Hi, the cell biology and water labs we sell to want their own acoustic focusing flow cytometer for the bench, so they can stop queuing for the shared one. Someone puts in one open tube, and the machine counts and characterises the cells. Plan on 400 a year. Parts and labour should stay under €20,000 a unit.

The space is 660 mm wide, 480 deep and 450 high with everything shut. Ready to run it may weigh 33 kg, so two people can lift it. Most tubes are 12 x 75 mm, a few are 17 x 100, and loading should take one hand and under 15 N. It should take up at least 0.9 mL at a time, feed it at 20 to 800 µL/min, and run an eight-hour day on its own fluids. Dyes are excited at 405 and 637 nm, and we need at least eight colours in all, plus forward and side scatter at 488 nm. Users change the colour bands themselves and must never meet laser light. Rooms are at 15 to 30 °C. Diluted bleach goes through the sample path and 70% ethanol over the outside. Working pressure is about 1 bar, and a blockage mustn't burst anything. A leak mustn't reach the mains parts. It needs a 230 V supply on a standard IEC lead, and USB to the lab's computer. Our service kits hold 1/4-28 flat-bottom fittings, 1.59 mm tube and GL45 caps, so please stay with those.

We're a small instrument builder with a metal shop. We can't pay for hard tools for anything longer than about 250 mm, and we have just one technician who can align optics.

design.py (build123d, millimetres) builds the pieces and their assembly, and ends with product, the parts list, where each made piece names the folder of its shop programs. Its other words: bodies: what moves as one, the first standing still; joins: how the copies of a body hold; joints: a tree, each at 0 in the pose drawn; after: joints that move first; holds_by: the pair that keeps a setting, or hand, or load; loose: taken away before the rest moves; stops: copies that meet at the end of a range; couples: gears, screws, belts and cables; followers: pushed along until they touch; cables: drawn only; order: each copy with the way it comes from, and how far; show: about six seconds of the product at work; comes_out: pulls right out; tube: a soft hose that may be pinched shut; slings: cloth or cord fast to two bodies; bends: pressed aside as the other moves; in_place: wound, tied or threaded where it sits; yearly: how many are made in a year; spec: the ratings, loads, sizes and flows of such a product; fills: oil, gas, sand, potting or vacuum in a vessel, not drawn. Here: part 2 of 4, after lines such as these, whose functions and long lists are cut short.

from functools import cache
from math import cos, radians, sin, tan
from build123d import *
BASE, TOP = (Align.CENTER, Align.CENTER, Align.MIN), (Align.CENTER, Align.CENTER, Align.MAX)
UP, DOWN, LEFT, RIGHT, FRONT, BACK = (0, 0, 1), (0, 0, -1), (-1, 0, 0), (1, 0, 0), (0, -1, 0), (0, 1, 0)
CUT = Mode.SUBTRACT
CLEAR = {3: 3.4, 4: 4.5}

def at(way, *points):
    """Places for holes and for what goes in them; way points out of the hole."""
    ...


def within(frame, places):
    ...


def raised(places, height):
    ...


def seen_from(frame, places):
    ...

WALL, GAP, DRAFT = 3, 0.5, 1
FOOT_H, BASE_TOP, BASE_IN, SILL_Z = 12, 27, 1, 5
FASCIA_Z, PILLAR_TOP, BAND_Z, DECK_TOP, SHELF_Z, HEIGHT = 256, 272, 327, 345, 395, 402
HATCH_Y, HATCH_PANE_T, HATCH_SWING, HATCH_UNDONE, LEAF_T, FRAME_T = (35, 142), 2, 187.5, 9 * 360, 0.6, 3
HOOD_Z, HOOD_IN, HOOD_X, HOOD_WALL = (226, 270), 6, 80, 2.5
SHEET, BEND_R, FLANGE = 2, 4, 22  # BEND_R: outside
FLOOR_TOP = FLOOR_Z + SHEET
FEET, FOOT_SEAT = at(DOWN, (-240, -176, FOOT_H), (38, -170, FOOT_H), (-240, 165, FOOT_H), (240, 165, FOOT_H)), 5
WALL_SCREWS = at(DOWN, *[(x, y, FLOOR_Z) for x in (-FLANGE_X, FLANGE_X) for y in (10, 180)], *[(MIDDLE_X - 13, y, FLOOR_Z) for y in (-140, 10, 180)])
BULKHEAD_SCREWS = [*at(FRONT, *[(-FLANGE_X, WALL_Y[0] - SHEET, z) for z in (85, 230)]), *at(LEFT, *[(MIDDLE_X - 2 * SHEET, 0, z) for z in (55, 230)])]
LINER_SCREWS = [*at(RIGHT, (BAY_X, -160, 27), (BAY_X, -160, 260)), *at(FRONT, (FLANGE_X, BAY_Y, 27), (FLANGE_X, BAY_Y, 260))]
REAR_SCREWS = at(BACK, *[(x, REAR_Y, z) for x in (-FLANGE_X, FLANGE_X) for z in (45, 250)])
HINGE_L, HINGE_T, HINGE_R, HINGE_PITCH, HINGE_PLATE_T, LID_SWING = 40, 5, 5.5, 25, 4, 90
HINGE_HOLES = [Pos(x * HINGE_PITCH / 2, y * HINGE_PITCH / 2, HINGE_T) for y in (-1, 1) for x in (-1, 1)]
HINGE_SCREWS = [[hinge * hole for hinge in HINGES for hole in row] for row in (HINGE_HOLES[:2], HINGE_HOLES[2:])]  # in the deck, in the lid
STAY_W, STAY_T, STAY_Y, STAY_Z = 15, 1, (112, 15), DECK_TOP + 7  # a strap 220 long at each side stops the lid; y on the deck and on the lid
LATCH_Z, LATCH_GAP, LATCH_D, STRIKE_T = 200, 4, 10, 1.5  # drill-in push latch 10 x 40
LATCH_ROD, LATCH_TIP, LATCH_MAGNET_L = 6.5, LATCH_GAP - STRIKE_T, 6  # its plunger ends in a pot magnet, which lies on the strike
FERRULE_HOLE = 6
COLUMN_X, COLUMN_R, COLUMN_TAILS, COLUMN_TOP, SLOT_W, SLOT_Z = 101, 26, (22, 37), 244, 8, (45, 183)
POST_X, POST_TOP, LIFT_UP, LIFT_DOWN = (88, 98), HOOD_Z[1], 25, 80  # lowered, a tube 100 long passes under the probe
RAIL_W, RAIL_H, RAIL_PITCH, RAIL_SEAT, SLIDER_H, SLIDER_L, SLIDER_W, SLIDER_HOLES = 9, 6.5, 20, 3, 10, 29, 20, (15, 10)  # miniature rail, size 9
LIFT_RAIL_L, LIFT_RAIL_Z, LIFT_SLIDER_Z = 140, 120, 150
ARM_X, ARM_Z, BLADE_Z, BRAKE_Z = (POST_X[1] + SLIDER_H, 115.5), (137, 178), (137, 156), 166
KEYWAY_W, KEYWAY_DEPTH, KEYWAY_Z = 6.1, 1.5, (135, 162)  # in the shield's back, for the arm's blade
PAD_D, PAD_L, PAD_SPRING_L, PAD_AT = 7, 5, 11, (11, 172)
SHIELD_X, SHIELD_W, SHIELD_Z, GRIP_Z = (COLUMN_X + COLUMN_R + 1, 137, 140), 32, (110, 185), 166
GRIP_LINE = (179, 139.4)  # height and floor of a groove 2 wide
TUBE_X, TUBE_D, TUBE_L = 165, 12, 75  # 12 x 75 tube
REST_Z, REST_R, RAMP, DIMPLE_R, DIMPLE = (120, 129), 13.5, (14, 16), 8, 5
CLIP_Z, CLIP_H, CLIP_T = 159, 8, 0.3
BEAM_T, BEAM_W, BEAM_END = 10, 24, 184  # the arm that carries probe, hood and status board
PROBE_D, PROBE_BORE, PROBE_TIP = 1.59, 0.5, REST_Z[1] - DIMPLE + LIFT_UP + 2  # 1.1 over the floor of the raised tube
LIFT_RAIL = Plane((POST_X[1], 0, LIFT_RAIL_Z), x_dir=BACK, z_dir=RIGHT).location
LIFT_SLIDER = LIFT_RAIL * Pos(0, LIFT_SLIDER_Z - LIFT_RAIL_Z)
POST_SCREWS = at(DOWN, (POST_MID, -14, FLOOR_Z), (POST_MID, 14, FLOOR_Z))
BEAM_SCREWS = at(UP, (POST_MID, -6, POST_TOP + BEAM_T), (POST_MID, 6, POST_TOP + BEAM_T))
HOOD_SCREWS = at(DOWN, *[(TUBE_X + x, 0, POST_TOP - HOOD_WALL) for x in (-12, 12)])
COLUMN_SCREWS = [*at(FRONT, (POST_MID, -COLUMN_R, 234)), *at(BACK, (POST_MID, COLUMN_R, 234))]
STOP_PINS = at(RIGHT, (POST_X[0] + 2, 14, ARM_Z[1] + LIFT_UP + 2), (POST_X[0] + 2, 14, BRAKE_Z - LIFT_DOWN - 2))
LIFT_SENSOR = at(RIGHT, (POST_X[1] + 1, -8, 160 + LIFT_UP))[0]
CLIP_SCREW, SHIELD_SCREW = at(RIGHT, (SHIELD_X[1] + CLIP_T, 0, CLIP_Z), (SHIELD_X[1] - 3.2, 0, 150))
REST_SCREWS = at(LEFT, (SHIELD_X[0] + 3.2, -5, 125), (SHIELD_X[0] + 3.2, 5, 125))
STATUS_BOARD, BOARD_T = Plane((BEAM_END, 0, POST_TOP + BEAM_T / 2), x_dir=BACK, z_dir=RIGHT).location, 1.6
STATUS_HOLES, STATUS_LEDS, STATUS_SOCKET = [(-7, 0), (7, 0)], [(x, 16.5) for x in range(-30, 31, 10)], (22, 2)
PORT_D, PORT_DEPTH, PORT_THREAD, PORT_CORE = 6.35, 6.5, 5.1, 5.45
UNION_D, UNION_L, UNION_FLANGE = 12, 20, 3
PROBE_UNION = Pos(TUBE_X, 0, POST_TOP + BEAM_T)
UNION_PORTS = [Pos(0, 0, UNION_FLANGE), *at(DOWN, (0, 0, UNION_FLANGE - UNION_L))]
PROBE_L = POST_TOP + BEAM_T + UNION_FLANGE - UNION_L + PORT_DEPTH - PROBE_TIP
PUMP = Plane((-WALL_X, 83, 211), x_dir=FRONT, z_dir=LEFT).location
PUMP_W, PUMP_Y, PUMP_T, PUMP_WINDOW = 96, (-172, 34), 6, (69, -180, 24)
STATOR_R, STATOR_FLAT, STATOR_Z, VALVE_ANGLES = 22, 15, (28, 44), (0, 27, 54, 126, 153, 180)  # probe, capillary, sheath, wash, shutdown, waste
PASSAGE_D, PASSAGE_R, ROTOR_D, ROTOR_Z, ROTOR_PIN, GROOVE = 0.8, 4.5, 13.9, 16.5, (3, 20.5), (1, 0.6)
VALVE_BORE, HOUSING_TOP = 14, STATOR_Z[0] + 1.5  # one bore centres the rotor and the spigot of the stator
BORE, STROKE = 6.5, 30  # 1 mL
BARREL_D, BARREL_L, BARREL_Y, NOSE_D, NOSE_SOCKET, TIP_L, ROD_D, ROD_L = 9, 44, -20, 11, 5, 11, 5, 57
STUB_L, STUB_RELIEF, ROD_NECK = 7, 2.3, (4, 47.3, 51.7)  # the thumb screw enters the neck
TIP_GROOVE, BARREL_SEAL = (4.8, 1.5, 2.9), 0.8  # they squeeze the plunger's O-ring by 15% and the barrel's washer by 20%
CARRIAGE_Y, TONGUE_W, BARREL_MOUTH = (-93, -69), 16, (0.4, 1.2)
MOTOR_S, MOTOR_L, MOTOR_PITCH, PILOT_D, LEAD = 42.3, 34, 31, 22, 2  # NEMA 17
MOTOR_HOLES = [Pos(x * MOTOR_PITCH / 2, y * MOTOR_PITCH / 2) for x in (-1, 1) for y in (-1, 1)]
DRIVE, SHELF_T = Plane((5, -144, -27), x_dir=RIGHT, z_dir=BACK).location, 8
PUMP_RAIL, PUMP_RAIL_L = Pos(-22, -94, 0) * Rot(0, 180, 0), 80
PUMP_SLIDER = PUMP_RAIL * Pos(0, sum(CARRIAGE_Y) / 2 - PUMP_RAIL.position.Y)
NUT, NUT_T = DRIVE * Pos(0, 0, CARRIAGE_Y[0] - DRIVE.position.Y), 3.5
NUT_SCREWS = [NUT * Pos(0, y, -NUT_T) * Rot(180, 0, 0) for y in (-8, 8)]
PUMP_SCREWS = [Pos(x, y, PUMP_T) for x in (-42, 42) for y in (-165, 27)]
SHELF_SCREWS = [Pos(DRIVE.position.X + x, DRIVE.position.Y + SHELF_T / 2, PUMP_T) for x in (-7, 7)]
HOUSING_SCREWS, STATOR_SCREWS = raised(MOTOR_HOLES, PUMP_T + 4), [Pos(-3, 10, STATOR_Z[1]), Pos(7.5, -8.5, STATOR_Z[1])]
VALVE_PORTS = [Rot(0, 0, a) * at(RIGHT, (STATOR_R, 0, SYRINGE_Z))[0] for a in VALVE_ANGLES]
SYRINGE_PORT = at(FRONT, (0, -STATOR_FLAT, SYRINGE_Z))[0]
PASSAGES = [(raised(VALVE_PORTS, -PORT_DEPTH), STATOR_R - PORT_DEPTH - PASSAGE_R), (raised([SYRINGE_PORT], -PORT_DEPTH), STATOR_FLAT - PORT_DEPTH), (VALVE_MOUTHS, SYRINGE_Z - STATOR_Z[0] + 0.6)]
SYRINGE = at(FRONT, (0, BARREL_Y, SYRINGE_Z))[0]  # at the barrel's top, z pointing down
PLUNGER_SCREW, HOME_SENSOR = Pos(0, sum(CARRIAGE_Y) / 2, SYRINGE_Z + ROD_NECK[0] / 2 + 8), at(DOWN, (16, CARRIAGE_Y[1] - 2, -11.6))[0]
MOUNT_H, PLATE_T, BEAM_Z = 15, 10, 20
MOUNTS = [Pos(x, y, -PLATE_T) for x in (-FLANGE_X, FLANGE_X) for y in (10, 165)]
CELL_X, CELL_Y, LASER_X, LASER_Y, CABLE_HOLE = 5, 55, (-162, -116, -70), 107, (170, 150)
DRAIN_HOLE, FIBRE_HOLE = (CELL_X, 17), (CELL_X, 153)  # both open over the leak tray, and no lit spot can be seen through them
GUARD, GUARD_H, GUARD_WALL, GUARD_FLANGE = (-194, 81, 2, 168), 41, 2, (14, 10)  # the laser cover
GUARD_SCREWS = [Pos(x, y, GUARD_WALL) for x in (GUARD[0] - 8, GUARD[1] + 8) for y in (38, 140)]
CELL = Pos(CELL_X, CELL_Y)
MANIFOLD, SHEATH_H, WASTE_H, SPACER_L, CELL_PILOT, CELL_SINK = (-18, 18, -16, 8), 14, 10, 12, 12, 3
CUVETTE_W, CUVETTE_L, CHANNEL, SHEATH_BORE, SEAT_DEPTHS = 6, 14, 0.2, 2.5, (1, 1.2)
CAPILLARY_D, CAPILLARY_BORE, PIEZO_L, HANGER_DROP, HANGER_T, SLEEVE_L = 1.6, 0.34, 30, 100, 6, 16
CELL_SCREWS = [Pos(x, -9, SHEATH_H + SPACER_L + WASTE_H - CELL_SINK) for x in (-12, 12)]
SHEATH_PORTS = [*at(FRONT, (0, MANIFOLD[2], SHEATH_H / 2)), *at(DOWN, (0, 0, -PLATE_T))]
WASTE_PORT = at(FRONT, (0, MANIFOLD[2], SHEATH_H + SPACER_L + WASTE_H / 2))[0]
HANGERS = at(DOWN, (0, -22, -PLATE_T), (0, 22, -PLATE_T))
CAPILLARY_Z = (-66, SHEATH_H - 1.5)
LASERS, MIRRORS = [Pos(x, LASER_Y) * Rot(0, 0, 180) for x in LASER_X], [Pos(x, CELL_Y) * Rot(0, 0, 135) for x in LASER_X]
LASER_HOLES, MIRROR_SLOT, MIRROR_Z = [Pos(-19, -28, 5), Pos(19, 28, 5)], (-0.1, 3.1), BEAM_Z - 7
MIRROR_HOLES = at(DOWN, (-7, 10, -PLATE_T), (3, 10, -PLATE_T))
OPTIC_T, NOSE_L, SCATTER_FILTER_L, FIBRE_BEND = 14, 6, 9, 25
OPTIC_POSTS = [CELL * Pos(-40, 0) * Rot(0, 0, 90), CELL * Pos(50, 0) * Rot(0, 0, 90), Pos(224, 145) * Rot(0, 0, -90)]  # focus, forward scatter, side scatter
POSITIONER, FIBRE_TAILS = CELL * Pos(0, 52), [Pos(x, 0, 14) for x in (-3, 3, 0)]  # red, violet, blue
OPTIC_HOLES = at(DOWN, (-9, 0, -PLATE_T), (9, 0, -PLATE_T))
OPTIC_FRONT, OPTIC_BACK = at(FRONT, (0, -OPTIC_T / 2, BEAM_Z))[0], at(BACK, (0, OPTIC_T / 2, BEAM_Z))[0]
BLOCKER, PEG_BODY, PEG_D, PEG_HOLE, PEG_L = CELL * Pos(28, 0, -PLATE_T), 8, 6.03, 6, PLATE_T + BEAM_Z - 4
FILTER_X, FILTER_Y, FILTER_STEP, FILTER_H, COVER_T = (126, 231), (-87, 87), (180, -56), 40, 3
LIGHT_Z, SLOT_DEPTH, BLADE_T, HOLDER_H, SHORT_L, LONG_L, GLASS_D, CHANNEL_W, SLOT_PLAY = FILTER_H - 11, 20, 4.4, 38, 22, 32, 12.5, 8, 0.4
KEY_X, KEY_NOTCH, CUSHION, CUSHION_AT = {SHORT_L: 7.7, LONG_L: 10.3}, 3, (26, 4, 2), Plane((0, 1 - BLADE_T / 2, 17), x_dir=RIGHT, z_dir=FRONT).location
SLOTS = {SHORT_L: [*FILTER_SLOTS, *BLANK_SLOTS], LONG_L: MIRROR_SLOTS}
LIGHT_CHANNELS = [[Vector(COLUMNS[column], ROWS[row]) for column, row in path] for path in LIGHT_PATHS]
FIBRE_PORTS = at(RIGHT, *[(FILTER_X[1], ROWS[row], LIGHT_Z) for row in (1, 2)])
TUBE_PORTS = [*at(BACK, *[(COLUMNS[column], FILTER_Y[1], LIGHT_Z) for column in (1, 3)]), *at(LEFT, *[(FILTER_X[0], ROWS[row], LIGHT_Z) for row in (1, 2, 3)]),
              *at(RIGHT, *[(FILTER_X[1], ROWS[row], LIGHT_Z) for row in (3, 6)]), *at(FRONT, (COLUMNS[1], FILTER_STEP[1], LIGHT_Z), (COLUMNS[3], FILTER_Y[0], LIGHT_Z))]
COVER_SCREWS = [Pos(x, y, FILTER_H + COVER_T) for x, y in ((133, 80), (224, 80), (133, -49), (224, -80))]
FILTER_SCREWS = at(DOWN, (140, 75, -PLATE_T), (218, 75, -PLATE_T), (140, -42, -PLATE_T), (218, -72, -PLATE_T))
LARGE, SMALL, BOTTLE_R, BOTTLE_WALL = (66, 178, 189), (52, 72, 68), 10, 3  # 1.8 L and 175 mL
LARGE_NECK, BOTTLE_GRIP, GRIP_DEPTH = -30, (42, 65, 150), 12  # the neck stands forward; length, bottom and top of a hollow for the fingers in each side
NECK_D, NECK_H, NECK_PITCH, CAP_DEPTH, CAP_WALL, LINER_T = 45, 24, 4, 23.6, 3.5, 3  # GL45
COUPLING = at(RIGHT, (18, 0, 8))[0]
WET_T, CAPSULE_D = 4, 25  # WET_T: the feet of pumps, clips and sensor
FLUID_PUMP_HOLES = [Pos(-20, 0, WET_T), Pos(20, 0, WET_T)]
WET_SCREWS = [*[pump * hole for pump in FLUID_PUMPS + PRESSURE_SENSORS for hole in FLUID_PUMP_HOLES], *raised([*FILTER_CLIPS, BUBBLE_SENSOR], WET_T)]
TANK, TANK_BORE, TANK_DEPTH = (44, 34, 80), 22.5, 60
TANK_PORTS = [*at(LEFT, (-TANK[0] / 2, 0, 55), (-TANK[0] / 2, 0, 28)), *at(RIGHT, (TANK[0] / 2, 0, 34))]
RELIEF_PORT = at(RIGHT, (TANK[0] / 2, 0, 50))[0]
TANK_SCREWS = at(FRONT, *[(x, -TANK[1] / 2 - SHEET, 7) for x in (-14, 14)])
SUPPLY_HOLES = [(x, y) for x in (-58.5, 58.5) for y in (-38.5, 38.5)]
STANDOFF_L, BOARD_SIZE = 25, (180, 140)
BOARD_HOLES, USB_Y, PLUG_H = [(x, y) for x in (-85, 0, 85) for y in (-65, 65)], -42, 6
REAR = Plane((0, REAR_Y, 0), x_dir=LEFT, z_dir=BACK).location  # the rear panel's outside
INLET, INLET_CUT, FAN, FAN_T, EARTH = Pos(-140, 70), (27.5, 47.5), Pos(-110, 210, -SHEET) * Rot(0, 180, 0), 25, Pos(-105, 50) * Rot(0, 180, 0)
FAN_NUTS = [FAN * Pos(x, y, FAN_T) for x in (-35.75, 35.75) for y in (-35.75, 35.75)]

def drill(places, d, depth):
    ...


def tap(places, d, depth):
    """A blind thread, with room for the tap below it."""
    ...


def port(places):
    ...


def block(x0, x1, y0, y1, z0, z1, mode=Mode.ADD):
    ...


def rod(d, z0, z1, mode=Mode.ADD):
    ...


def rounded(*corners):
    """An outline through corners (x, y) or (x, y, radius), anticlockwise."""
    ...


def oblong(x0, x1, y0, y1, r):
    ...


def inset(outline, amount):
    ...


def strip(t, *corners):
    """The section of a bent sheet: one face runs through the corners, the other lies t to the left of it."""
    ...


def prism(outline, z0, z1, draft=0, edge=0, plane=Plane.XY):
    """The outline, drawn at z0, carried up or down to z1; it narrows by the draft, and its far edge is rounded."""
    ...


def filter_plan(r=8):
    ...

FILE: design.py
def make_column():
    with BuildPart() as column:
        with BuildSketch(Plane.XY.offset(FLOOR_TOP)):
            for r, mode in ((COLUMN_R, Mode.ADD), (COLUMN_R - WALL, CUT)):
                SlotCenterPoint((0, 0), (COLUMN_X, 0), 2 * r, mode=mode)
            Polygon((COLUMN_TAILS[0], -30), (150, -30), (150, 30), (COLUMN_TAILS[1], 30), (COLUMN_TAILS[1], 0), (COLUMN_TAILS[0], 0), mode=Mode.INTERSECT)
        extrude(amount=COLUMN_TOP - FLOOR_TOP)
        with BuildPart(mode=CUT):  # the slot's sides stand square to the wall
            with BuildSketch(Plane.XY.offset(SLOT_Z[0])):
                Polygon((COLUMN_X, 0), (COLUMN_X + 2 * COLUMN_R, -SLOT_W), (COLUMN_X + 2 * COLUMN_R, SLOT_W))
            extrude(amount=SLOT_Z[1] - SLOT_Z[0])
            add(prism(oblong(-SLOT_W / 2 - 0.1, SLOT_W / 2 + 0.1, *SLOT_Z, 3), 0, 150, plane=Plane.YZ), mode=Mode.INTERSECT)
        drill(COLUMN_SCREWS, CLEAR[3], WALL)
    return column.part


def rail_screws(rail, length):
    return [rail * Pos(0, y + RAIL_PITCH / 2, RAIL_SEAT) for y in range(-length // 2, length // 2, RAIL_PITCH)]


def slider_screws(slider, thickness):
    return [slider * Pos(x * SLIDER_HOLES[0] / 2, y * SLIDER_HOLES[1] / 2, SLIDER_H + thickness) for x in (-1, 1) for y in (-1, 1)]


ARM_SCREWS, CARRIAGE_SCREWS = slider_screws(LIFT_SLIDER, ARM_X[1] - ARM_X[0]), slider_screws(PUMP_SLIDER, 5.5)


def make_lifter_post():
    with BuildPart() as post:
        block(*POST_X, WALL - COLUMN_R, COLUMN_R - WALL, FLOOR_TOP, POST_TOP)
        tap(POST_SCREWS, 4, SHEET + 9)
        tap(BEAM_SCREWS, 4, BEAM_T + 7)
        tap(COLUMN_SCREWS, 3, WALL + 6)
        drill(rail_screws(LIFT_RAIL, LIFT_RAIL_L), 3, 15)
        drill([LIFT_SENSOR], 5, 15)
        drill(raised(STOP_PINS, 10), 3.98, 15)
    return post.part


def make_lifter_arm():
    with BuildPart() as arm:
        block(*ARM_X, -11.5, 16.5, *ARM_Z)
        block(POST_X[1] + 1, ARM_X[0], 5.5, 16.5, BRAKE_Z, ARM_Z[1])
        block(ARM_X[1], SHIELD_X[0] + KEYWAY_DEPTH, -3, 3, *BLADE_Z)
        drill(at(LEFT, (POST_X[1], *PAD_AT)), PAD_D + 0.2, PAD_L + PAD_SPRING_L)
        drill(ARM_SCREWS, CLEAR[3], 10)
        tap([SHIELD_SCREW], 3, 13)
    return arm.part


def make_friction_pad():
    with BuildPart() as pad:
        rod(PAD_D, 0, PAD_L)
        chamfer(pad.edges().sort_by(Axis.Z)[0], 0.5)
    return pad.part


def coil(outer, wire, length):
    with BuildPart() as spring:
        rod(outer, 0, length)
        Hole(outer / 2 - wire)
    return spring.part


PAD_SPRING = dict(wire=1, outer=6.8, active_coils=6, free_length=16, fitted_length=PAD_SPRING_L)  # 38 N
VALVE_SPRING = dict(wire=1.6, outer=11, active_coils=3, free_length=15, fitted_length=10.5)  # 103 N, 9.2 bar on the sealing face


def make_friction_spring():
    return coil(PAD_SPRING["outer"], PAD_SPRING["wire"], PAD_SPRING["fitted_length"])


def make_lifter_shield():
    w, (z0, z1) = SHIELD_W / 2, SHIELD_Z
    with BuildPart() as shield:
        add(prism(rounded((-8, z0, 6), (8, z0, 6), (w, z0 + 25, 40), (w, z1, 5), (-w, z1, 5), (-w, z0 + 25, 40)), SHIELD_X[0], SHIELD_X[2], plane=Plane.YZ))
        block(SHIELD_X[1], SHIELD_X[2], -w, w, z0, GRIP_Z, CUT)
        block(GRIP_LINE[1], SHIELD_X[2], -w, w, GRIP_LINE[0] - 1, GRIP_LINE[0] + 1, CUT)
        with BuildSketch(Plane.YZ.offset(SHIELD_X[0])):
            SlotCenterPoint((0, sum(KEYWAY_Z) / 2), (0, KEYWAY_Z[1]), KEYWAY_W)
        extrude(amount=KEYWAY_DEPTH, mode=CUT)
        drill([CLIP_SCREW], 3, 10)
        drill([SHIELD_SCREW, *REST_SCREWS], CLEAR[3], 10)
        drill(raised([SHIELD_SCREW, *REST_SCREWS], 4), 6, 4)
    return shield.part


def make_tube_rest():
    x, (z0, z1) = SHIELD_X[1], REST_Z
    with BuildPart() as rest:
        with BuildSketch(Plane.XY.offset(z0)):
            Polygon((x, -10), (TUBE_X - 1.7, 0.1 - REST_R), (TUBE_X - 1.7, REST_R - 0.1), (x, 10))
            with Locations((TUBE_X, 0)):
                Circle(REST_R)
        extrude(amount=z1 - z0 + RAMP[1])
        add(prism(rounded((x + RAMP[0], z1), (200, z1), (200, z1 + RAMP[1]), (x + 2, z1 + RAMP[1])), -20, 20, plane=Plane.XZ), mode=CUT)
        with Locations((TUBE_X, 0, z1 + DIMPLE_R - DIMPLE)):
            Sphere(DIMPLE_R, mode=CUT)
        tap(REST_SCREWS, 3, 13)
    return rest.part


def make_tube_clip():
    """Two bowed arms with vee jaws; free, they close to 6.2, and so grip tubes from 8.5 to 17."""
    x, jaw = TUBE_X - SHIELD_X[1], TUBE_D / 2 / cos(radians(20)) + CLIP_T
    arm = [(0, 12, 2), (x - 14, 12, 2), (x - 5.5, jaw - 2, 1.5), (x, jaw, 1.8), (x + 5.5, jaw - 2, 1.5), (x + 12, 12)]
    with BuildPart() as clip:
        add(prism(strip(CLIP_T, *arm[::-1], *[(u, -v, *r) for u, v, *r in arm]), -CLIP_H / 2, CLIP_H / 2))
        drill(at(RIGHT, (CLIP_T, 0, 0)), CLEAR[3], CLIP_T)
    return clip.part


def make_probe_arm():
    with BuildPart() as arm:
        block(POST_X[0], BEAM_END, -BEAM_W / 2, BEAM_W / 2, POST_TOP, POST_TOP + BEAM_T)
        drill(BEAM_SCREWS, CLEAR[4], BEAM_T)
        drill(HOOD_SCREWS, 3, HOOD_WALL + BEAM_T)
        drill([PROBE_UNION], UNION_D, BEAM_T)
        tap([STATUS_BOARD * Pos(*hole) for hole in STATUS_HOLES], 3, 7)
    return arm.part


def make_union():
    with BuildPart() as union:
        rod(UNION_D + 0.08, UNION_FLANGE - UNION_L, 0)  # knurled, so that it doesn't turn with a fitting
        chamfer(union.edges().sort_by(Axis.Z)[0], 0.5)
        rod(UNION_D + 3, 0, UNION_FLANGE)
        port(UNION_PORTS)
        Hole(PASSAGE_D / 2)
    return union.part


def pipe(d, bore, length):
    with BuildPart() as tube:
        rod(d, 0, length)
        Hole(bore / 2)
    return tube.part


def make_probe():
    return pipe(PROBE_D, PROBE_BORE, PROBE_L)


# Syringe pump

def make_pump_plate():
    with BuildPart() as plate:
        with BuildSketch():
            add(oblong(-PUMP_W / 2, PUMP_W / 2, *PUMP_Y, 3))
            add(oblong(-TONGUE_W / 2 - 3.5, TONGUE_W / 2 + 3.5, CARRIAGE_Y[0] - STROKE, CARRIAGE_Y[1], 3.5), mode=CUT)  # its ends stop the carriage
            Circle(PILOT_D / 2 + 0.1, mode=CUT)
        extrude(amount=PUMP_T)
        drill([*PUMP_SCREWS, *SHELF_SCREWS], CLEAR[4], PUMP_T)
        drill(HOUSING_SCREWS, CLEAR[3], 10)
        drill(rail_screws(PUMP_RAIL, PUMP_RAIL_L), 3, 10)
        drill([HOME_SENSOR], 5, 20)
    return plate.part


def make_motor_shelf():
    with BuildPart() as shelf:
        block(-22, 22, DRIVE.position.Z, 22, 0, SHELF_T)
        Hole(PILOT_D / 2 + 0.1)
        drill(raised(MOTOR_HOLES, SHELF_T), CLEAR[3], SHELF_T)
        tap(seen_from(DRIVE, SHELF_SCREWS), 4, PUMP_T + 11)
    return shelf.part


def make_syringe_carriage():
    w, x, z = TONGUE_W / 2, PUMP_RAIL.position.X - 11.5, -SLIDER_H
    plan = rounded((x, z), (x, z - 5.5), (-w, z - 5.5, 3.2), (-w, -39), (18, -39), (18, -12), (w, -12, 3.2), (w, STATOR_Z[1]), (-w, STATOR_Z[1]), (-w, z, 3.2))
    with BuildPart() as carriage:
        add(prism(plan, -CARRIAGE_Y[1], -CARRIAGE_Y[0], plane=Plane.XZ))
        drill(CARRIAGE_SCREWS, CLEAR[3], 5.5)
        drill(raised([NUT], 30), 10.5, 30)
        tap(NUT_SCREWS, 3, NUT_T + 7.5)
        drill(raised([SYRINGE], 80), ROD_D + 0.1, 80)
        drill([PLUNGER_SCREW], 4, 8 + ROD_D / 2)
    return carriage.part


def make_valve_housing():
    with BuildPart() as housing:
        add(prism(oblong(-21, 21, -21, 21, 5), PUMP_T, PUMP_T + 4))
        rod(34, PUMP_T, HOUSING_TOP)
        Hole(VALVE_BORE / 2)
        drill(within(Rot(0, 0, -40), at(FRONT, (0, -17, STATOR_Z[0] - 1.2))), 2, 12)  # what passes the seal weeps out here, ahead of spring and motor
        drill(HOUSING_SCREWS, CLEAR[3], 4)
        tap(STATOR_SCREWS, 3, 23)
    return housing.part


def make_valve_stator():
    with BuildPart() as stator:
        rod(2 * STATOR_R, HOUSING_TOP, STATOR_Z[1])
        rod(VALVE_BORE - 0.05, *STATOR_Z)
        block(-STATOR_R, STATOR_R, -STATOR_R, -STATOR_FLAT, *STATOR_Z, CUT)
        port([*VALVE_PORTS, SYRINGE_PORT])
        for places, depth in PASSAGES:
            drill(places, PASSAGE_D, depth)
        drill(STATOR_SCREWS, CLEAR[3], 20)
    return stator.part


def make_valve_rotor():  # its groove joins the syringe to one port
    with BuildPart() as rotor:
        rod(ROTOR_D, ROTOR_Z, STATOR_Z[0])
        chamfer(rotor.edges().sort_by(Axis.Z)[-1], 1)
        drill(at(DOWN, (0, 0, ROTOR_Z)), 5.1, 8.5)
        drill(at(BACK, (ROTOR_PIN[0], ROTOR_D / 2, ROTOR_PIN[1])), 1.95, ROTOR_D)  # the pin lies on the shaft's flat
        with BuildSketch(Plane.XY.offset(STATOR_Z[0])):
            SlotCenterPoint((PASSAGE_R / 2, 0), (PASSAGE_R, 0), GROOVE[0])
        extrude(amount=-GROOVE[1], mode=CUT)
    return rotor.part


def make_valve_spring():
    return coil(VALVE_SPRING["outer"], VALVE_SPRING["wire"], VALVE_SPRING["fitted_length"])


NOSE_TIP = BARREL_Y + STATOR_FLAT - PORT_DEPTH
NOSE_CORE, NOSE_THREAD, NOSE_SHOULDER = 5, (NOSE_TIP + 1.5, NOSE_TIP + 6), NOSE_TIP + 8


def make_syringe_nose():
    with BuildPart() as nose:
        rod(NOSE_CORE, NOSE_TIP, 0)
        rod(PORT_D, *NOSE_THREAD)  # 1/4-28 fitting
        rod(NOSE_D, NOSE_SHOULDER, NOSE_SOCKET)
        rod(BARREL_D + 0.1, 0, NOSE_SOCKET, CUT)
        rod(8.2, -BARREL_SEAL, 0, CUT)  # for the washer that keeps the liquid from the glue
        Hole(0.6)
    return nose.part


def make_syringe_barrel():
    with BuildPart() as barrel:
        add(pipe(BARREL_D, BORE, BARREL_L))
        with Locations((0, 0, BARREL_L)):
            Cone(BORE / 2, BORE / 2 + BARREL_MOUTH[0], BARREL_MOUTH[1], align=TOP, mode=CUT)  # lead-in
    return barrel.part


def make_plunger_tip():
    with BuildPart() as tip:
        rod(BORE + 0.04, 0, 4)  # two lands wipe the bore; the O-ring between them seals
        chamfer(tip.edges().sort_by(Axis.Z)[0], 0.4)
        rod(BORE - 0.5, 0, TIP_L)
        rod(BARREL_D, *TIP_GROOVE[1:], CUT)
        rod(*TIP_GROOVE)
        tap([Pos(0, 0, TIP_L)], 3, STUB_L + 1)
    return tip.part


def make_plunger_rod():
    with BuildPart() as plunger:
        rod(3, -STUB_L, -1)  # M3
        chamfer(plunger.edges().sort_by(Axis.Z)[0], 0.4)
        rod(STUB_RELIEF, -1, 0)
        rod(ROD_D, 0, ROD_L)
        rod(ROD_D, *ROD_NECK[1:], CUT)
        rod(*ROD_NECK)
    return plunger.part


# Flow cell and optics

OPTIC_SCREWS = [*[post * hole for post in (*OPTIC_POSTS, POSITIONER) for hole in OPTIC_HOLES], *[mirror * hole for mirror in MIRRORS for hole in MIRROR_HOLES], *FILTER_SCREWS]
LASER_SCREWS = [laser * hole for laser in LASERS for hole in LASER_HOLES]


def make_optical_plate():
    with BuildPart() as plate:
        with BuildSketch():
            add(rounded((-220, -8, 8), (120, -8, 12), (120, -90, 8), (233, -90, 12), (233, 178, 8), (-220, 178, 8)))
            for place, d in ((CABLE_HOLE, 34), (FIBRE_HOLE, 18), (DRAIN_HOLE, 14), (CELL, CELL_PILOT)):
                with Locations(place):
                    Circle(d / 2, mode=CUT)
        extrude(amount=-PLATE_T)
        drill(OPTIC_SCREWS, CLEAR[4], PLATE_T)
        drill([*raised(MOUNTS, PLATE_T), *within(CELL, HANGERS), *raised(GUARD_SCREWS, -GUARD_WALL)], 4, PLATE_T)
        drill([*LASER_SCREWS, *within(CELL, CELL_SCREWS)], 3, 60)
        drill(raised([BLOCKER], PLATE_T), PEG_HOLE, PLATE_T)
    return plate.part


def guard_form(t):
    (x0, x1, y0, y1), (x, y) = GUARD, GUARD_FLANGE
    with BuildPart() as form:
        block(x0 - x, x1 + x, y0 - y, y1 + y, -1, GUARD_WALL - t)
        add(prism(inset(oblong(*GUARD, 12), t), -GAP, GUARD_H - t, 3, 5 - t))
        fillet(form.faces().filter_by(Plane.XY).sort_by(Axis.Z)[1].inner_wires()[0].edges(), 2 + t)
    return form.part


def make_laser_cover():
    """Black, seamless and screwed down: it shuts in lasers, beams and flow cell, and turns a leak toward the drain."""
    with BuildPart() as cover:
        add(guard_form(0))
        add(guard_form(GUARD_WALL), mode=CUT)
        drill(GUARD_SCREWS, CLEAR[4], GUARD_WALL)
    return cover.part


def cuvette_seat(depth):
    """A square pocket with relieved corners keys the cuvette; in its floor is the gland of an O-ring 2.5 x 1."""
    with BuildPart() as room:
        Box(CUVETTE_W + 0.05, CUVETTE_W + 0.05, depth, align=TOP)
        with GridLocations(CUVETTE_W - 1.2, CUVETTE_W - 1.2, 2, 2):
            Cylinder(1.1, depth, align=TOP)
        rod(4.9, -1.8, 0)
    return room.part


def make_sheath_manifold():
    with BuildPart() as manifold:
        block(*MANIFOLD, 0, SHEATH_H)
        rod(CELL_PILOT - 0.04, -PLATE_T, 0)  # it centres the cell in the plate, and brings the capillary's nut out below it
        add(Pos(0, 0, SHEATH_H) * cuvette_seat(SEAT_DEPTHS[0]), mode=CUT)  # the cuvette stands on this floor
        port(SHEATH_PORTS)
        Hole(CAPILLARY_D / 2 + 0.1)
        drill([Pos(0, 0, SHEATH_H)], SHEATH_BORE, SHEATH_H / 2 + 1)  # the sheath rises here, round the capillary
        drill(SHEATH_PORTS[:1], 1.2, -MANIFOLD[2])
        drill(CELL_SCREWS, CLEAR[3], 60)
    return manifold.part


def make_waste_manifold():
    z = SHEATH_H + SPACER_L
    with BuildPart() as manifold:
        block(*MANIFOLD, z, z + WASTE_H)
        add(Pos(0, 0, z) * Rot(180, 0, 0) * cuvette_seat(SEAT_DEPTHS[1]), mode=CUT)
        port([WASTE_PORT])
        drill(at(DOWN, (0, 0, z)), 2, WASTE_H / 2 + 1)
        drill([WASTE_PORT], 1.2, -MANIFOLD[2])
        drill(CELL_SCREWS, CLEAR[3], WASTE_H)
        drill(raised(CELL_SCREWS, CELL_SINK), 6, CELL_SINK)
    return manifold.part


def make_cuvette():
    with BuildPart() as cuvette:
        Box(CUVETTE_W, CUVETTE_W, CUVETTE_L)
        Box(CHANNEL, CHANNEL, CUVETTE_L, mode=CUT)
        with Locations((0, 0, -CUVETTE_L / 2)):
            Cone(SHEATH_BORE / 2, 0, SHEATH_BORE / 2, align=BASE, mode=CUT)  # the stream narrows here
    return cuvette.part


def make_capillary():
    return pipe(CAPILLARY_D, CAPILLARY_BORE, CAPILLARY_Z[1] - CAPILLARY_Z[0])


def make_capillary_hanger():
    with BuildPart() as hanger:
        with BuildSketch():
            RectangleRounded(20, 56, 3)
            Circle(UNION_D / 2, mode=CUT)
            with Locations(*[(0, place.position.Y) for place in HANGERS]):
                Circle(CLEAR[4] / 2, mode=CUT)
        extrude(amount=-HANGER_T)
    return hanger.part


def make_optic_post():
    with BuildPart() as post:
        Box(28, OPTIC_T, BEAM_Z + 11, align=BASE)
        drill([OPTIC_FRONT], 12, OPTIC_T)
        tap(OPTIC_HOLES, 4, PLATE_T + 7)
    return post.part


def make_blocker_peg():
    with BuildPart() as peg:
        rod(PEG_D, 0, PLATE_T)
        chamfer(peg.edges().sort_by(Axis.Z)[0], 0.5)
        rod(PEG_BODY, PLATE_T, PEG_L)
        rod(2.5, PEG_L, PEG_L + 7.5)
    return peg.part


# Filter block

def holder_slots(z0, z1):
    with BuildSketch() as plan:
        for length, places in SLOTS.items():
            with Locations(*raised(places, SLOT_DEPTH - FILTER_H)):
                SlotOverall(length + SLOT_PLAY, BLADE_T + SLOT_PLAY)
                with Locations((KEY_X[length], BLADE_T / 2)):
                    Circle(KEY_NOTCH / 2)
    return prism(plan.sketch, z0, z1)


def make_filter_block():
    with BuildPart() as housing:
        add(prism(filter_plan(), 0, FILTER_H))
        add(holder_slots(FILTER_H - SLOT_DEPTH, FILTER_H), mode=CUT)
        with BuildSketch(Plane.XY.offset(FILTER_H)):  # light channels
            for start, end in LIGHT_CHANNELS:
                SlotCenterPoint((start + end) / 2, end, CHANNEL_W)
        extrude(amount=LIGHT_Z - CHANNEL_W / 2 - FILTER_H, mode=CUT)
        drill([*FIBRE_PORTS, *TUBE_PORTS], 12, 12)
        tap(COVER_SCREWS, 3, COVER_T + 6)
        tap(FILTER_SCREWS, 4, PLATE_T + 7)
    return housing.part


def make_filter_cover():
    with BuildPart() as cover:
        add(prism(filter_plan(), FILTER_H, FILTER_H + COVER_T))
        add(holder_slots(FILTER_H, FILTER_H + COVER_T), mode=CUT)
        drill(COVER_SCREWS, CLEAR[3], COVER_T)
    return cover.part


GLASS_AT = Plane((0, 0, LIGHT_Z - FILTER_H + SLOT_DEPTH), x_dir=RIGHT, z_dir=BACK).location

def holder(length, window=None):
    """A blade with a seat for its glass, a key from its foot up, finger dents and a flat head."""
    with BuildPart() as blade:
        with BuildSketch():
            SlotOverall(length, BLADE_T)
        extrude(amount=HOLDER_H - 3)
        with BuildSketch(Plane.XY.offset(HOLDER_H)):
            SlotOverall(length + 4, 7.6)
        extrude(amount=-3)
        fillet(blade.edges().group_by(Axis.Z)[-1], 1)
        with Locations((KEY_X[length], BLADE_T / 2)):
            Cylinder(1, HOLDER_H - 3, align=BASE)
        for side in (-1, 1):
            with BuildSketch(Plane.XZ.offset(side * BLADE_T / 2)), Locations((-1.5, HOLDER_H - 9)):
                RectangleRounded(length - 11, 9, 2)
            extrude(amount=-side, mode=CUT)
        if window:
            for rim, depth in ((0, BLADE_T / 2), (1.2, BLADE_T)):
                with BuildSketch(Plane.XZ.offset(-BLADE_T / 2)), Locations((0, GLASS_AT.position.Z)):
                    add(inset(window, rim))
                extrude(amount=depth, mode=CUT)
    return blade.part


def make_filter_holder():
    with BuildSketch() as window:
        Circle(GLASS_D / 2 + 0.1)
    return holder(SHORT_L, window.sketch)


def make_mirror_holder():
    with BuildPart() as blade:
        add(holder(LONG_L, oblong(-9.1, 9.1, -GLASS_D / 2 - 0.1, GLASS_D / 2 + 0.1, 2)))
        with Locations(CUSHION_AT):
            Box(CUSHION[0] + 0.4, CUSHION[1] + 0.4, CUSHION[2], align=BASE, mode=CUT)
    return blade.part


def make_holder_cushion():
    """Squeezed by 30%, it presses a mirror's blade flat on one wall of its slot."""
    with BuildPart() as cushion:
        Box(*CUSHION, align=BASE)
    return cushion.part


# Bottles and reservoir

def bottle_form(size, t):
    w, d, h = size
    with BuildPart() as form:
        block(t - w / 2, w / 2 - t, t - d / 2, d / 2 - t, t, h - t)
        fillet(form.edges(), BOTTLE_R - t)
        if size == LARGE:
            grip = prism(inset(oblong(-d, BOTTLE_GRIP[0] - d / 2, *BOTTLE_GRIP[1:], 20), -0.6 * t), w / 2 + 1 - t, w / 2 - GRIP_DEPTH - t, 30, 3 + t, Plane.YZ)
            add([grip, grip.mirror(Plane.YZ)], mode=CUT)
            fillet(form.edges(Select.NEW), 6 - t)
        with Locations((0, LARGE_NECK * (size == LARGE), h - BOTTLE_R)):
            Cylinder(NECK_D / 2 - t, BOTTLE_R + NECK_H, align=BASE)
        if t:
            fillet([edge for edge in form.edges(Select.NEW) if edge.bounding_box().max.Z < h], t)
    return form.part


def bottle(size):
    with BuildPart() as vessel:
        add(bottle_form(size, 0))
        add(bottle_form(size, BOTTLE_WALL), mode=CUT)
    return vessel.part


def make_large_bottle():
    return bottle(LARGE)


def make_small_bottle():
    return bottle(SMALL)


def make_bottle_cap():
    r = NECK_D / 2 + CAP_WALL
    with BuildPart() as cap:
        with Locations((0, 0, -CAP_DEPTH)):
            Cone(r + 0.4, r - 0.1, CAP_DEPTH + CAP_WALL, align=BASE)
            with PolarLocations(r, 16):  # grip ribs
                Cone(1.7, 1.3, CAP_DEPTH, align=BASE)
        rod(NECK_D, -CAP_DEPTH, 0, CUT)  # GL45 cap
        Cone(7, 7.2, 4, align=TOP)
        Hole(5)  # M10 x 0.75 for the pick-up
        drill([Pos(12, 0, CAP_WALL)], 1.5, CAP_WALL)  # vent
    return cap.part


def make_cap_liner():
    return pipe(NECK_D + 0.2, NECK_D - 11, LINER_T)


def make_reservoir():
    """The air above its ports damps the pumps' pulses."""
    with BuildPart() as tank:
        Box(*TANK, align=BASE)
        drill([Pos(0, 0, TANK[2])], TANK_BORE, TANK_DEPTH)
        drill([Pos(0, 0, TANK[2])], 24, 12)
        port([*TANK_PORTS, RELIEF_PORT])
        drill([*TANK_PORTS, RELIEF_PORT], 1.5, TANK[0] / 2)
        tap(TANK_SCREWS, 4, SHEET + 9)
    return tank.part


# Boards

def board(outline, holes):
    with BuildPart() as laminate:
        add(prism(outline, 0, BOARD_T))
        drill([Pos(x, y, BOARD_T) for x, y in holes], 3.2, BOARD_T)
    return laminate.part


def make_control_board():
    w, h = BOARD_SIZE
    return board(oblong(-w / 2, w / 2, -h / 2, h / 2, 3), BOARD_HOLES)


def make_status_board():
    return board(oblong(-36, 36, -4.5, 23, 1), STATUS_HOLES)


# Bought parts, by their outsides

def stack(*steps, bore=0):
    """Round steps (d, z0, z1) on one axis."""
    with BuildPart() as part:
        for step in steps:
            rod(*step)
        if bore:
            Hole(bore / 2)
    return part.part


def hexagon(flats, z0):
    with BuildSketch(Plane.XY.offset(z0)) as plan:
        RegularPolygon(flats / 2, 6, major_radius=False)
    return plan.sketch


# Screws into machined metal, and those of motors, pumps and rubber mounts, go in with thread lock.
SCREWS = {"Foot screw": "ISO7380 M4x12", "Wall screw": "ISO7380 M4x6", "Bulkhead screw": "ISO7380 M4x6", "Liner screw": "ISO7380 M4x8", "Rear screw": "ISO7380 M4x6",
          "Panel screw": "ISO7380 M4x16", "Deck screw": "ISO7380 M4x12", "Stay screw": "ISO7380 M4x12", "Hinge screw": "ISO10642 M4x12", "Latch screw": "ISO7380 M4x12", "Post screw": "ISO7380 M4x10",
          "Rail screw": "ISO4762 M3x8", "Arm screw": "ISO4762 M3x10", "Column screw": "ISO7380 M3x8", "Shield screw": "ISO4762 M3x12", "Clip screw": "ISO7380 M3x8",
          "Beam screw": "ISO7380 M4x16", "Hood screw": "ISO7380 M3x8", "Board screw": "ISO4762 M3x6", "Pump screw": "ISO7380 M4x10", "Shelf screw": "ISO4762 M4x16",
          "Motor screw": "ISO4762 M3x12", "Nut screw": "ISO4762 M3x10", "Carriage screw": "ISO4762 M3x8", "Housing screw": "ISO4762 M3x14", "Stator screw": "ISO4762 M3x22",
          "Mount screw": "ISO4762 M4x6", "Optic screw": "ISO4762 M4x16", "Laser screw": "ISO4762 M3x12", "Cell screw": "ISO4762 M3x40", "Hanger screw": "ISO4762 M4x12", "Laser cover screw": "ISO7380 M4x10",
          "Cover screw": "ISO7380 M3x8", "Wet screw": "ISO4762 M4x8", "Tank screw": "ISO7380 M4x10", "Supply screw": "ISO4762 M3x4", "Fan screw": "ISO7380 M4x35"}


@cache
def screw(name):
    standard, size = SCREWS[name].split()
    d, length = map(float, size.lstrip("M").split("x"))
    head, top = {"ISO4762": (1.5 * d + 1, d), "ISO7380": (1.9 * d, 0.55 * d), "ISO10642": (2.24 * d, 0)}[standard]
    with BuildPart() as part:
        if top:
            rod(head, 0, top)
            fillet(part.edges().sort_by(Axis.Z)[-1], 0.3 if standard == "ISO4762" else 0.8 * top)
        else:
            Cone(d / 2, head / 2, (head - d) / 2, align=TOP)
        rod(d, -length, 0)
        extrude(hexagon(0.7 * d, top), -d / 2, mode=CUT)
    return part.part


def knurled(*steps):
    with BuildPart() as part:
        add(stack((4, -8, 0), *steps))
        with PolarLocations(8.2, 24):
            Cylinder(0.6, 30, mode=CUT)
    return part.part


def make_screw_ferrule():
    with BuildPart() as ferrule:
        add(stack((FERRULE_HOLE + 0.05, -HATCH_PANE_T, 0), (10, 0, 8.5), bore=4.2))
        rod(7.2, 0.5, 7.9, CUT)
    return ferrule.part


def make_foot():
    with BuildPart() as foot:
        Cone(15, 13.5, FOOT_H, align=BASE)
        rod(9, FOOT_SEAT, FOOT_H, CUT)
        Hole(CLEAR[4] / 2)
    return foot.part


def hinge_leaf(side):
    """Side -1 is fixed, and carries the pin."""
    with BuildPart() as leaf:
        add(prism(oblong(-HINGE_L / 2, HINGE_L / 2, *sorted((side * (HINGE_R + 0.3), side * HINGE_L / 2)), 2), 0, HINGE_T))
        for x0, x1 in [(-9.8, 9.8)] if side > 0 else [(-20, -10), (10, 20)]:
            block(x0, x1, *sorted((0, side * 7)), 0, HINGE_T)
            with Locations(Plane((x0, 0, HINGE_R), z_dir=RIGHT).location):
                Cylinder(HINGE_R, x1 - x0, align=BASE)
        with Locations(Plane((0, 0, HINGE_R), z_dir=RIGHT).location):
            Cylinder(2.5 + 0.01 * side, 36, mode=CUT if side > 0 else Mode.ADD)
        with Locations(*[hole for hole in HINGE_HOLES if hole.position.Y * side > 0]):
            CounterSinkHole(CLEAR[4] / 2, 4.5, counter_sink_angle=90)
    return leaf.part


def make_lid_stay():
    (y0, y1), z0, z1 = STAY_Y, DECK_TOP + STAY_T / 2, STAY_Z - STAY_T / 2
    folds = [(y1 + y, DECK_TOP + z) for y, z in ((27, 27), (17, 27), (17, 35), (53.5, 35), (53.5, 43), (11, 43))]
    with BuildPart() as strap:
        with BuildSketch(Plane.YZ):
            with BuildLine():
                FilletPolyline((y0 + 8, z0), (y0 - 10, z0), *folds, (y1 + 11, z1), (y1 - 8, z1), radius=3)
            trace(line_width=STAY_T)
        extrude(amount=STAY_W / 2, both=True)
        drill([Pos(0, STAY_Y[0], DECK_TOP + STAY_T), Pos(0, STAY_Y[1], STAY_Z)], 5.5, STAY_T)
    return strap.part


def make_latch_barrel():
    with BuildPart() as barrel:
        rod(LATCH_D - 0.3, -40, 0)
        chamfer(barrel.edges().sort_by(Axis.Z)[0], 0.8)
        rod(12.5, 0, 0.6)
        with Locations((0, 0, -2)), PolarLocations(LATCH_D / 2 - 0.27, 4):  # ribs, drawn as the hole crushes them
            Box(0.6, 0.8, 24, align=TOP)
        rod(6.7, -38, 2, CUT)
    return barrel.part


def make_latch_plunger():
    return stack((LATCH_ROD, LATCH_TIP - 28, LATCH_TIP - LATCH_MAGNET_L))


def make_latch_magnet():
    with BuildPart() as magnet:
        rod(LATCH_ROD, LATCH_TIP - LATCH_MAGNET_L, LATCH_TIP)
        chamfer(magnet.edges().sort_by(Axis.Z)[-1], 0.4)
        add(stack((4.7, LATCH_TIP - 0.5, LATCH_TIP), bore=4.1), mode=CUT)
    return magnet.part


def make_door_strike():
    return stack((15, LATCH_TIP, LATCH_GAP))


def strip_hinge_leaf(side):
    """Side 1 is cranked and lies on the frame, side -1 lies flat on the door; the knuckles alternate."""
    t, reach = LEAF_T / 2, WALL + HATCH_PANE_T + LEAF_T / 2
    with BuildPart() as leaf:
        if side > 0:
            block(1.6, reach, -t, t, 0, 200)
            block(reach - LEAF_T, reach, -11, 0, 0, 200)
        else:
            block(-t, t, -11, -1.6, 0, 200)
        for z in range(10 + 10 * side, 200, 40):
            block(*((0, 2, -t, t) if side > 0 else (-t, t, -2, 0)), z + 0.1, z + 19.9)
            rod(3, z + 0.1, z + 19.9)
        rod(1.5 - 0.03 * side, 0, 200, Mode.ADD if side > 0 else CUT)
    return leaf.part


def make_rail(length):
    with BuildPart() as rail:
        Box(RAIL_W, length, RAIL_H, align=BASE)
        with Locations(*raised(rail_screws(Pos(), length), RAIL_H - RAIL_SEAT)):
            CounterBoreHole(1.75, 3, RAIL_H - RAIL_SEAT)
    return rail.part


def make_slider():
    with BuildPart() as slider:
        block(-SLIDER_W / 2, SLIDER_W / 2, -SLIDER_L / 2, SLIDER_L / 2, 2, SLIDER_H)
        Box(RAIL_W + 0.04, SLIDER_L, RAIL_H + 0.04, align=BASE, mode=CUT)
        drill(slider_screws(Pos(), 0), 3, 3)
    return slider.part


ARMATURE = (25, -27, -7)


def make_stepper(shaft):
    with BuildPart() as motor:
        Box(MOTOR_S, MOTOR_S, MOTOR_L, align=TOP)
        chamfer(motor.edges().filter_by(Axis.Z), 4.5)
        rod(PILOT_D, 0, 2)
        rod(shaft + 0.1, ARMATURE[2], 2, CUT)
        rod(ARMATURE[0] + 0.2, ARMATURE[1] - 0.1, ARMATURE[2] + 0.1, CUT)
        drill(MOTOR_HOLES, 3, 4.5)
    return motor.part


def make_valve_shaft():
    with BuildPart() as shaft:
        add(stack(ARMATURE, (5, ARMATURE[1], 24)))
        block(2, 3, -3, 3, 9, 24, CUT)
    return shaft.part


def make_lead_nut():
    with BuildPart() as nut:
        add(stack((10.2, -5, 10), (22, -NUT_T, 0), bore=8))
        with PolarLocations(8, 4):
            Cylinder(1.75, 20, mode=CUT)
    return nut.part


def make_fitting():
    with BuildPart() as fitting:
        add(stack((5, -PORT_DEPTH, -5), (PORT_D, -5, 3)))
        extrude(hexagon(7, 3), 8)
        Hole(CAPILLARY_D / 2)
    return fitting.part


def make_oring(bore):
    with BuildPart() as ring:
        Torus(bore / 2 + 0.5, 0.5)
    return ring.part


def make_piezo():
    with BuildPart() as bar:
        block(-2, 2, 0.3, 3, 0, PIEZO_L)
        Hole(CAPILLARY_D / 2 + 0.03)
    return bar.part


def make_standoff(d, flats, length):
    with BuildPart() as standoff:
        extrude(hexagon(flats, 0), length)
        rod(d, -2 * d, 0)
        rod(d, length - 2 * d, length, CUT)
    return standoff.part


def make_rubber_mount():
    with BuildPart() as mount:
        add(stack((15, -MOUNT_H, 0), (4, 0, PLATE_T)))
        rod(4, -MOUNT_H, 4 - MOUNT_H, CUT)
    return mount.part


def make_laser():
    with BuildPart() as laser:
        Box(44, 70, 5, align=BASE)
        Box(30, 70, BEAM_Z + 14, align=BASE)
        drill(LASER_HOLES, CLEAR[3], 5)
        drill(at(BACK, (0, 35, BEAM_Z)), 4, 3)
    return laser.part


def optic(*steps):
    """A lens or detector in a can, with a nose M12 x 1 and a window."""
    with BuildPart() as can:
        add(stack((12, -NOSE_L, 0), *steps))
        rod(8, -NOSE_L, -2, CUT)
    return can.part


def make_mirror_mount():
    """Two sprung plates on a ball; a turn of either screw moves the spot 1 mm. The other beams pass its open corner, and what leaks through the glass ends on its upright."""
    with BuildPart() as mount:
        for y0, y1, x, z0, z1 in ((-2, 5, -10.1, 2, MIRROR_Z + 3), (6, 14, -2, 0, MIRROR_Z)):
            block(-16, 12, y0, y1, z0, z1)
            block(-16, x, y0, y1, z0, 31)
        block(-10.1, 12, *MIRROR_SLOT, MIRROR_Z, BEAM_Z, CUT)
        with Locations((-12, 5.5, 7)):
            Sphere(2)
        add([place * stack((3, 0, 17), (7, 9, 12)) for place in at(BACK, (8, 5, 7), (-12, 5, 27))])
        drill(MIRROR_HOLES, 4, PLATE_T + 7)
    return mount.part


def make_lens_positioner():
    """Its screws move objective and fibres across, up and into focus."""
    with BuildPart() as positioner:
        Box(36, OPTIC_T, BEAM_Z + 12, align=BASE)
        add([place * stack((3, 0, 5), (7, 0, 2.5)) for place in (*at(RIGHT, (18, 0, BEAM_Z)), Pos(0, 0, BEAM_Z + 12), *at(BACK, (-13, OPTIC_T / 2, BEAM_Z + 7)))])
        drill([OPTIC_FRONT], 12, OPTIC_T)
        drill(OPTIC_HOLES, 4, PLATE_T + 7)
    return positioner.part


def make_fibre_array():
    with BuildPart() as array:
        add(optic((14, 0, 10)))
        with Locations(*FIBRE_TAILS):
            Cylinder(1.3, 4, align=TOP)
    return array.part


def make_scatter_filter():
    with BuildPart() as ring:
        add(optic((16, 0, SCATTER_FILTER_L)))
        rod(12, 2, SCATTER_FILTER_L, CUT)
    return ring.part


def make_pickup(size):
    with BuildPart() as pickup:
        add(stack((10, -4, CAP_WALL), (6, 5 - size[2] - NECK_H, 0), bore=2))
        extrude(hexagon(14, CAP_WALL), 9)
        add(COUPLING * stack((8, -COUPLING.position.X, 0)))
        rod(2, 0, COUPLING.position.Z + 1.5, CUT)
        drill([COUPLING], 1.6, COUPLING.position.X)
    return pickup.part


def ported(body, places):
    with BuildPart() as part:
        add(body)
        port(places)
    return part.part


def make_fluid_pump():
    with BuildPart() as pump:
        Box(50, 30, WET_T, align=BASE)
        Box(30, 30, 28, align=BASE)
        rod(27, 28, 64)
        drill(FLUID_PUMP_HOLES, CLEAR[4], WET_T)
        port(FLUID_PUMP_PORTS)
    return pump.part


def make_pressure_sensor():
    with BuildPart() as sensor:
        Box(50, 16, WET_T, align=BASE)
        Box(20, 24, 18, align=BASE)
        drill(FLUID_PUMP_HOLES, CLEAR[4], WET_T)
        port(SENSOR_PORTS)
        drill(SENSOR_PORTS, PASSAGE_D, 12)
    return sensor.part


def make_filter_clip():
    with BuildPart() as clip:
        Box(16, 12, 9, align=BASE)
        with Locations(CAPSULE):
            Cylinder(CAPSULE_D / 2 + 2, 12)
            Cylinder(CAPSULE_D / 2, 12, mode=CUT)
        block(-10, 10, -6, 6, CAPSULE.position.Z, 40, CUT)
        rod(8, WET_T, 12, CUT)
        Hole(CLEAR[4] / 2)
    return clip.part


def make_bubble_sensor():
    with BuildPart() as sensor:
        block(-7, 22, -7, 7, 0, WET_T)
        block(6, 22, -7, 7, 0, 12)
        block(13.2, 14.8, -7, 7, 6, 12, CUT)
        Hole(CLEAR[4] / 2)
    return sensor.part


def make_supply():
    with BuildPart() as supply:
        block(-79.5, 62.5, -48.5, 48.5, 0, 30)
        block(62.5, 79.5, -48.5, 48.5, 0, 1.5)
        block(62.5, 77.5, -46, 22, 0, 17)
        with Locations(*SUPPLY_ENDS):
            Cylinder(3.3, 2.5, align=TOP)
        drill(at(DOWN, *[(x, y, 0) for x, y in SUPPLY_HOLES]), 3, 3)
    return supply.part


def make_inlet():
    w, h = INLET_CUT
    with BuildPart() as inlet:
        Box(w + 3.5, h + 4, 3, align=BASE)
        Box(w - 0.4, h - 0.4, 24, align=TOP)
        block(-w / 2 - 0.5, w / 2 + 0.5, -4, 4, -5, -SHEET - 0.1)  # snaps
        add(prism(rounded((-12.3, -21.8), (12.3, -21.8), (12.3, -10.2), (7.3, -5.2), (-7.3, -5.2), (-12.3, -10.2)), -13.5, 3), mode=CUT)  # IEC C14
        with Locations((-7, -15.5, -14), (7, -15.5, -14), (0, -11.5, -14)):
            Box(2, 4, 15.5, align=BASE)
        block(-9, 9, 7.5, 20.5, 3, 5)  # rocker
        with Locations(*INLET_TABS):
            Box(0.8, 4.8, 8, align=TOP)
    return inlet.part


def make_fan():
    with BuildPart() as fan:
        add(prism(oblong(-40, 40, -40, 40, 3.5), 0, FAN_T))
        Hole(38.2)
        rod(35, 0, FAN_T - 1)
        with PolarLocations(28, 4):
            Box(22, 4, 3, align=BASE)
        with PolarLocations(26.5, 7), Locations(Pos(0, 0, 14) * Rot(40, 0, 0)):
            Box(20, 20, 1)
        drill(seen_from(FAN, FAN_NUTS), 4.3, FAN_T)
    return fan.part


def make_nut(d, flats, height, collar=0):
    with BuildPart() as nut:
        extrude(hexagon(flats, 0), height)
        if collar:
            rod(flats - 0.4, height, height + collar)
        Hole(d / 2)
    return nut.part


LUG_T, WASHER_T, LOCK_T = 0.75, 0.8, 0.5


def make_ring_terminal():
    with BuildPart() as terminal:
        add(stack((8, 0, LUG_T), bore=4.3))
        block(3, 8, -1.5, 1.5, 0, LUG_T)
        block(7, 17, -2, 2, 0, 4)
    return terminal.part


def make_sample_tube():
    with BuildPart() as tube:
        for r, mode in ((TUBE_D / 2, Mode.ADD), (TUBE_D / 2 - 0.9, CUT)):
            with Locations((0, 0, TUBE_D / 2)):
                Sphere(r, mode=mode)
                Cylinder(r, TUBE_L - TUBE_D / 2, align=BASE, mode=mode)
    return tube.part


# Places of the copies

def behind(screws, grip):
    """Places on the far side of what the screws go through."""
    return [place * Rot(180, 0, 0) for place in raised(screws, -grip)]


CLINCHED = {"Floor": behind(FEET, WALL + SHEET),
            "Left wall": [*behind([*WALL_SCREWS[:2], *BULKHEAD_SCREWS[:2], *REAR_SCREWS[:2]], 2 * SHEET), *behind(within(PUMP, PUMP_SCREWS), PUMP_T + SHEET)],
            "Right wall": [*behind([*WALL_SCREWS[2:4], *REAR_SCREWS[2:]], 2 * SHEET), *behind(LINER_SCREWS[2:], WALL + SHEET)],
            "Middle wall": [*behind([*WALL_SCREWS[4:], *BULKHEAD_SCREWS[2:]], 2 * SHEET), *behind(LINER_SCREWS[:2], WALL + SHEET)],
            "Bulkhead": behind(WET_SCREWS, WET_T + SHEET),
            "Rear panel": behind(HINGE_SCREWS[0], HINGE_T + WALL + SHEET + 0.17)}
CLINCH_NUTS = [(sheet, place) for sheet, places in CLINCHED.items() for place in places]
FAN_SCREWS = within(REAR, behind(FAN_NUTS, FAN_T + SHEET))
FLUID_PUMP_PORTS, CAPSULE = at(BACK, (-7, 15, 16), (7, 15, 16)), Pos(0, 0, 21) * Rot(-90, 0, 0)
CAPSULE_PORTS, SENSOR_PORTS, RELIEF_OUTLET = [*at(DOWN, (0, 0, -30)), Pos(0, 0, 30)], [*at(FRONT, (0, -12, 11)), *at(BACK, (0, 12, 11))], Pos(0, 0, 26)
SUPPLY_ENDS = [Pos(71, 9.5 * i - 40.75, 19.5) for i in range(7)]  # live, neutral, earth, 0 V twice, 24 V twice
INLET_TABS = [Pos(x, y, -32) * Rot(180, 0, 0) for x, y in ((-4, 17.5), (4, 17.5), (0, -11.5))]  # switched and fused live, neutral, earth
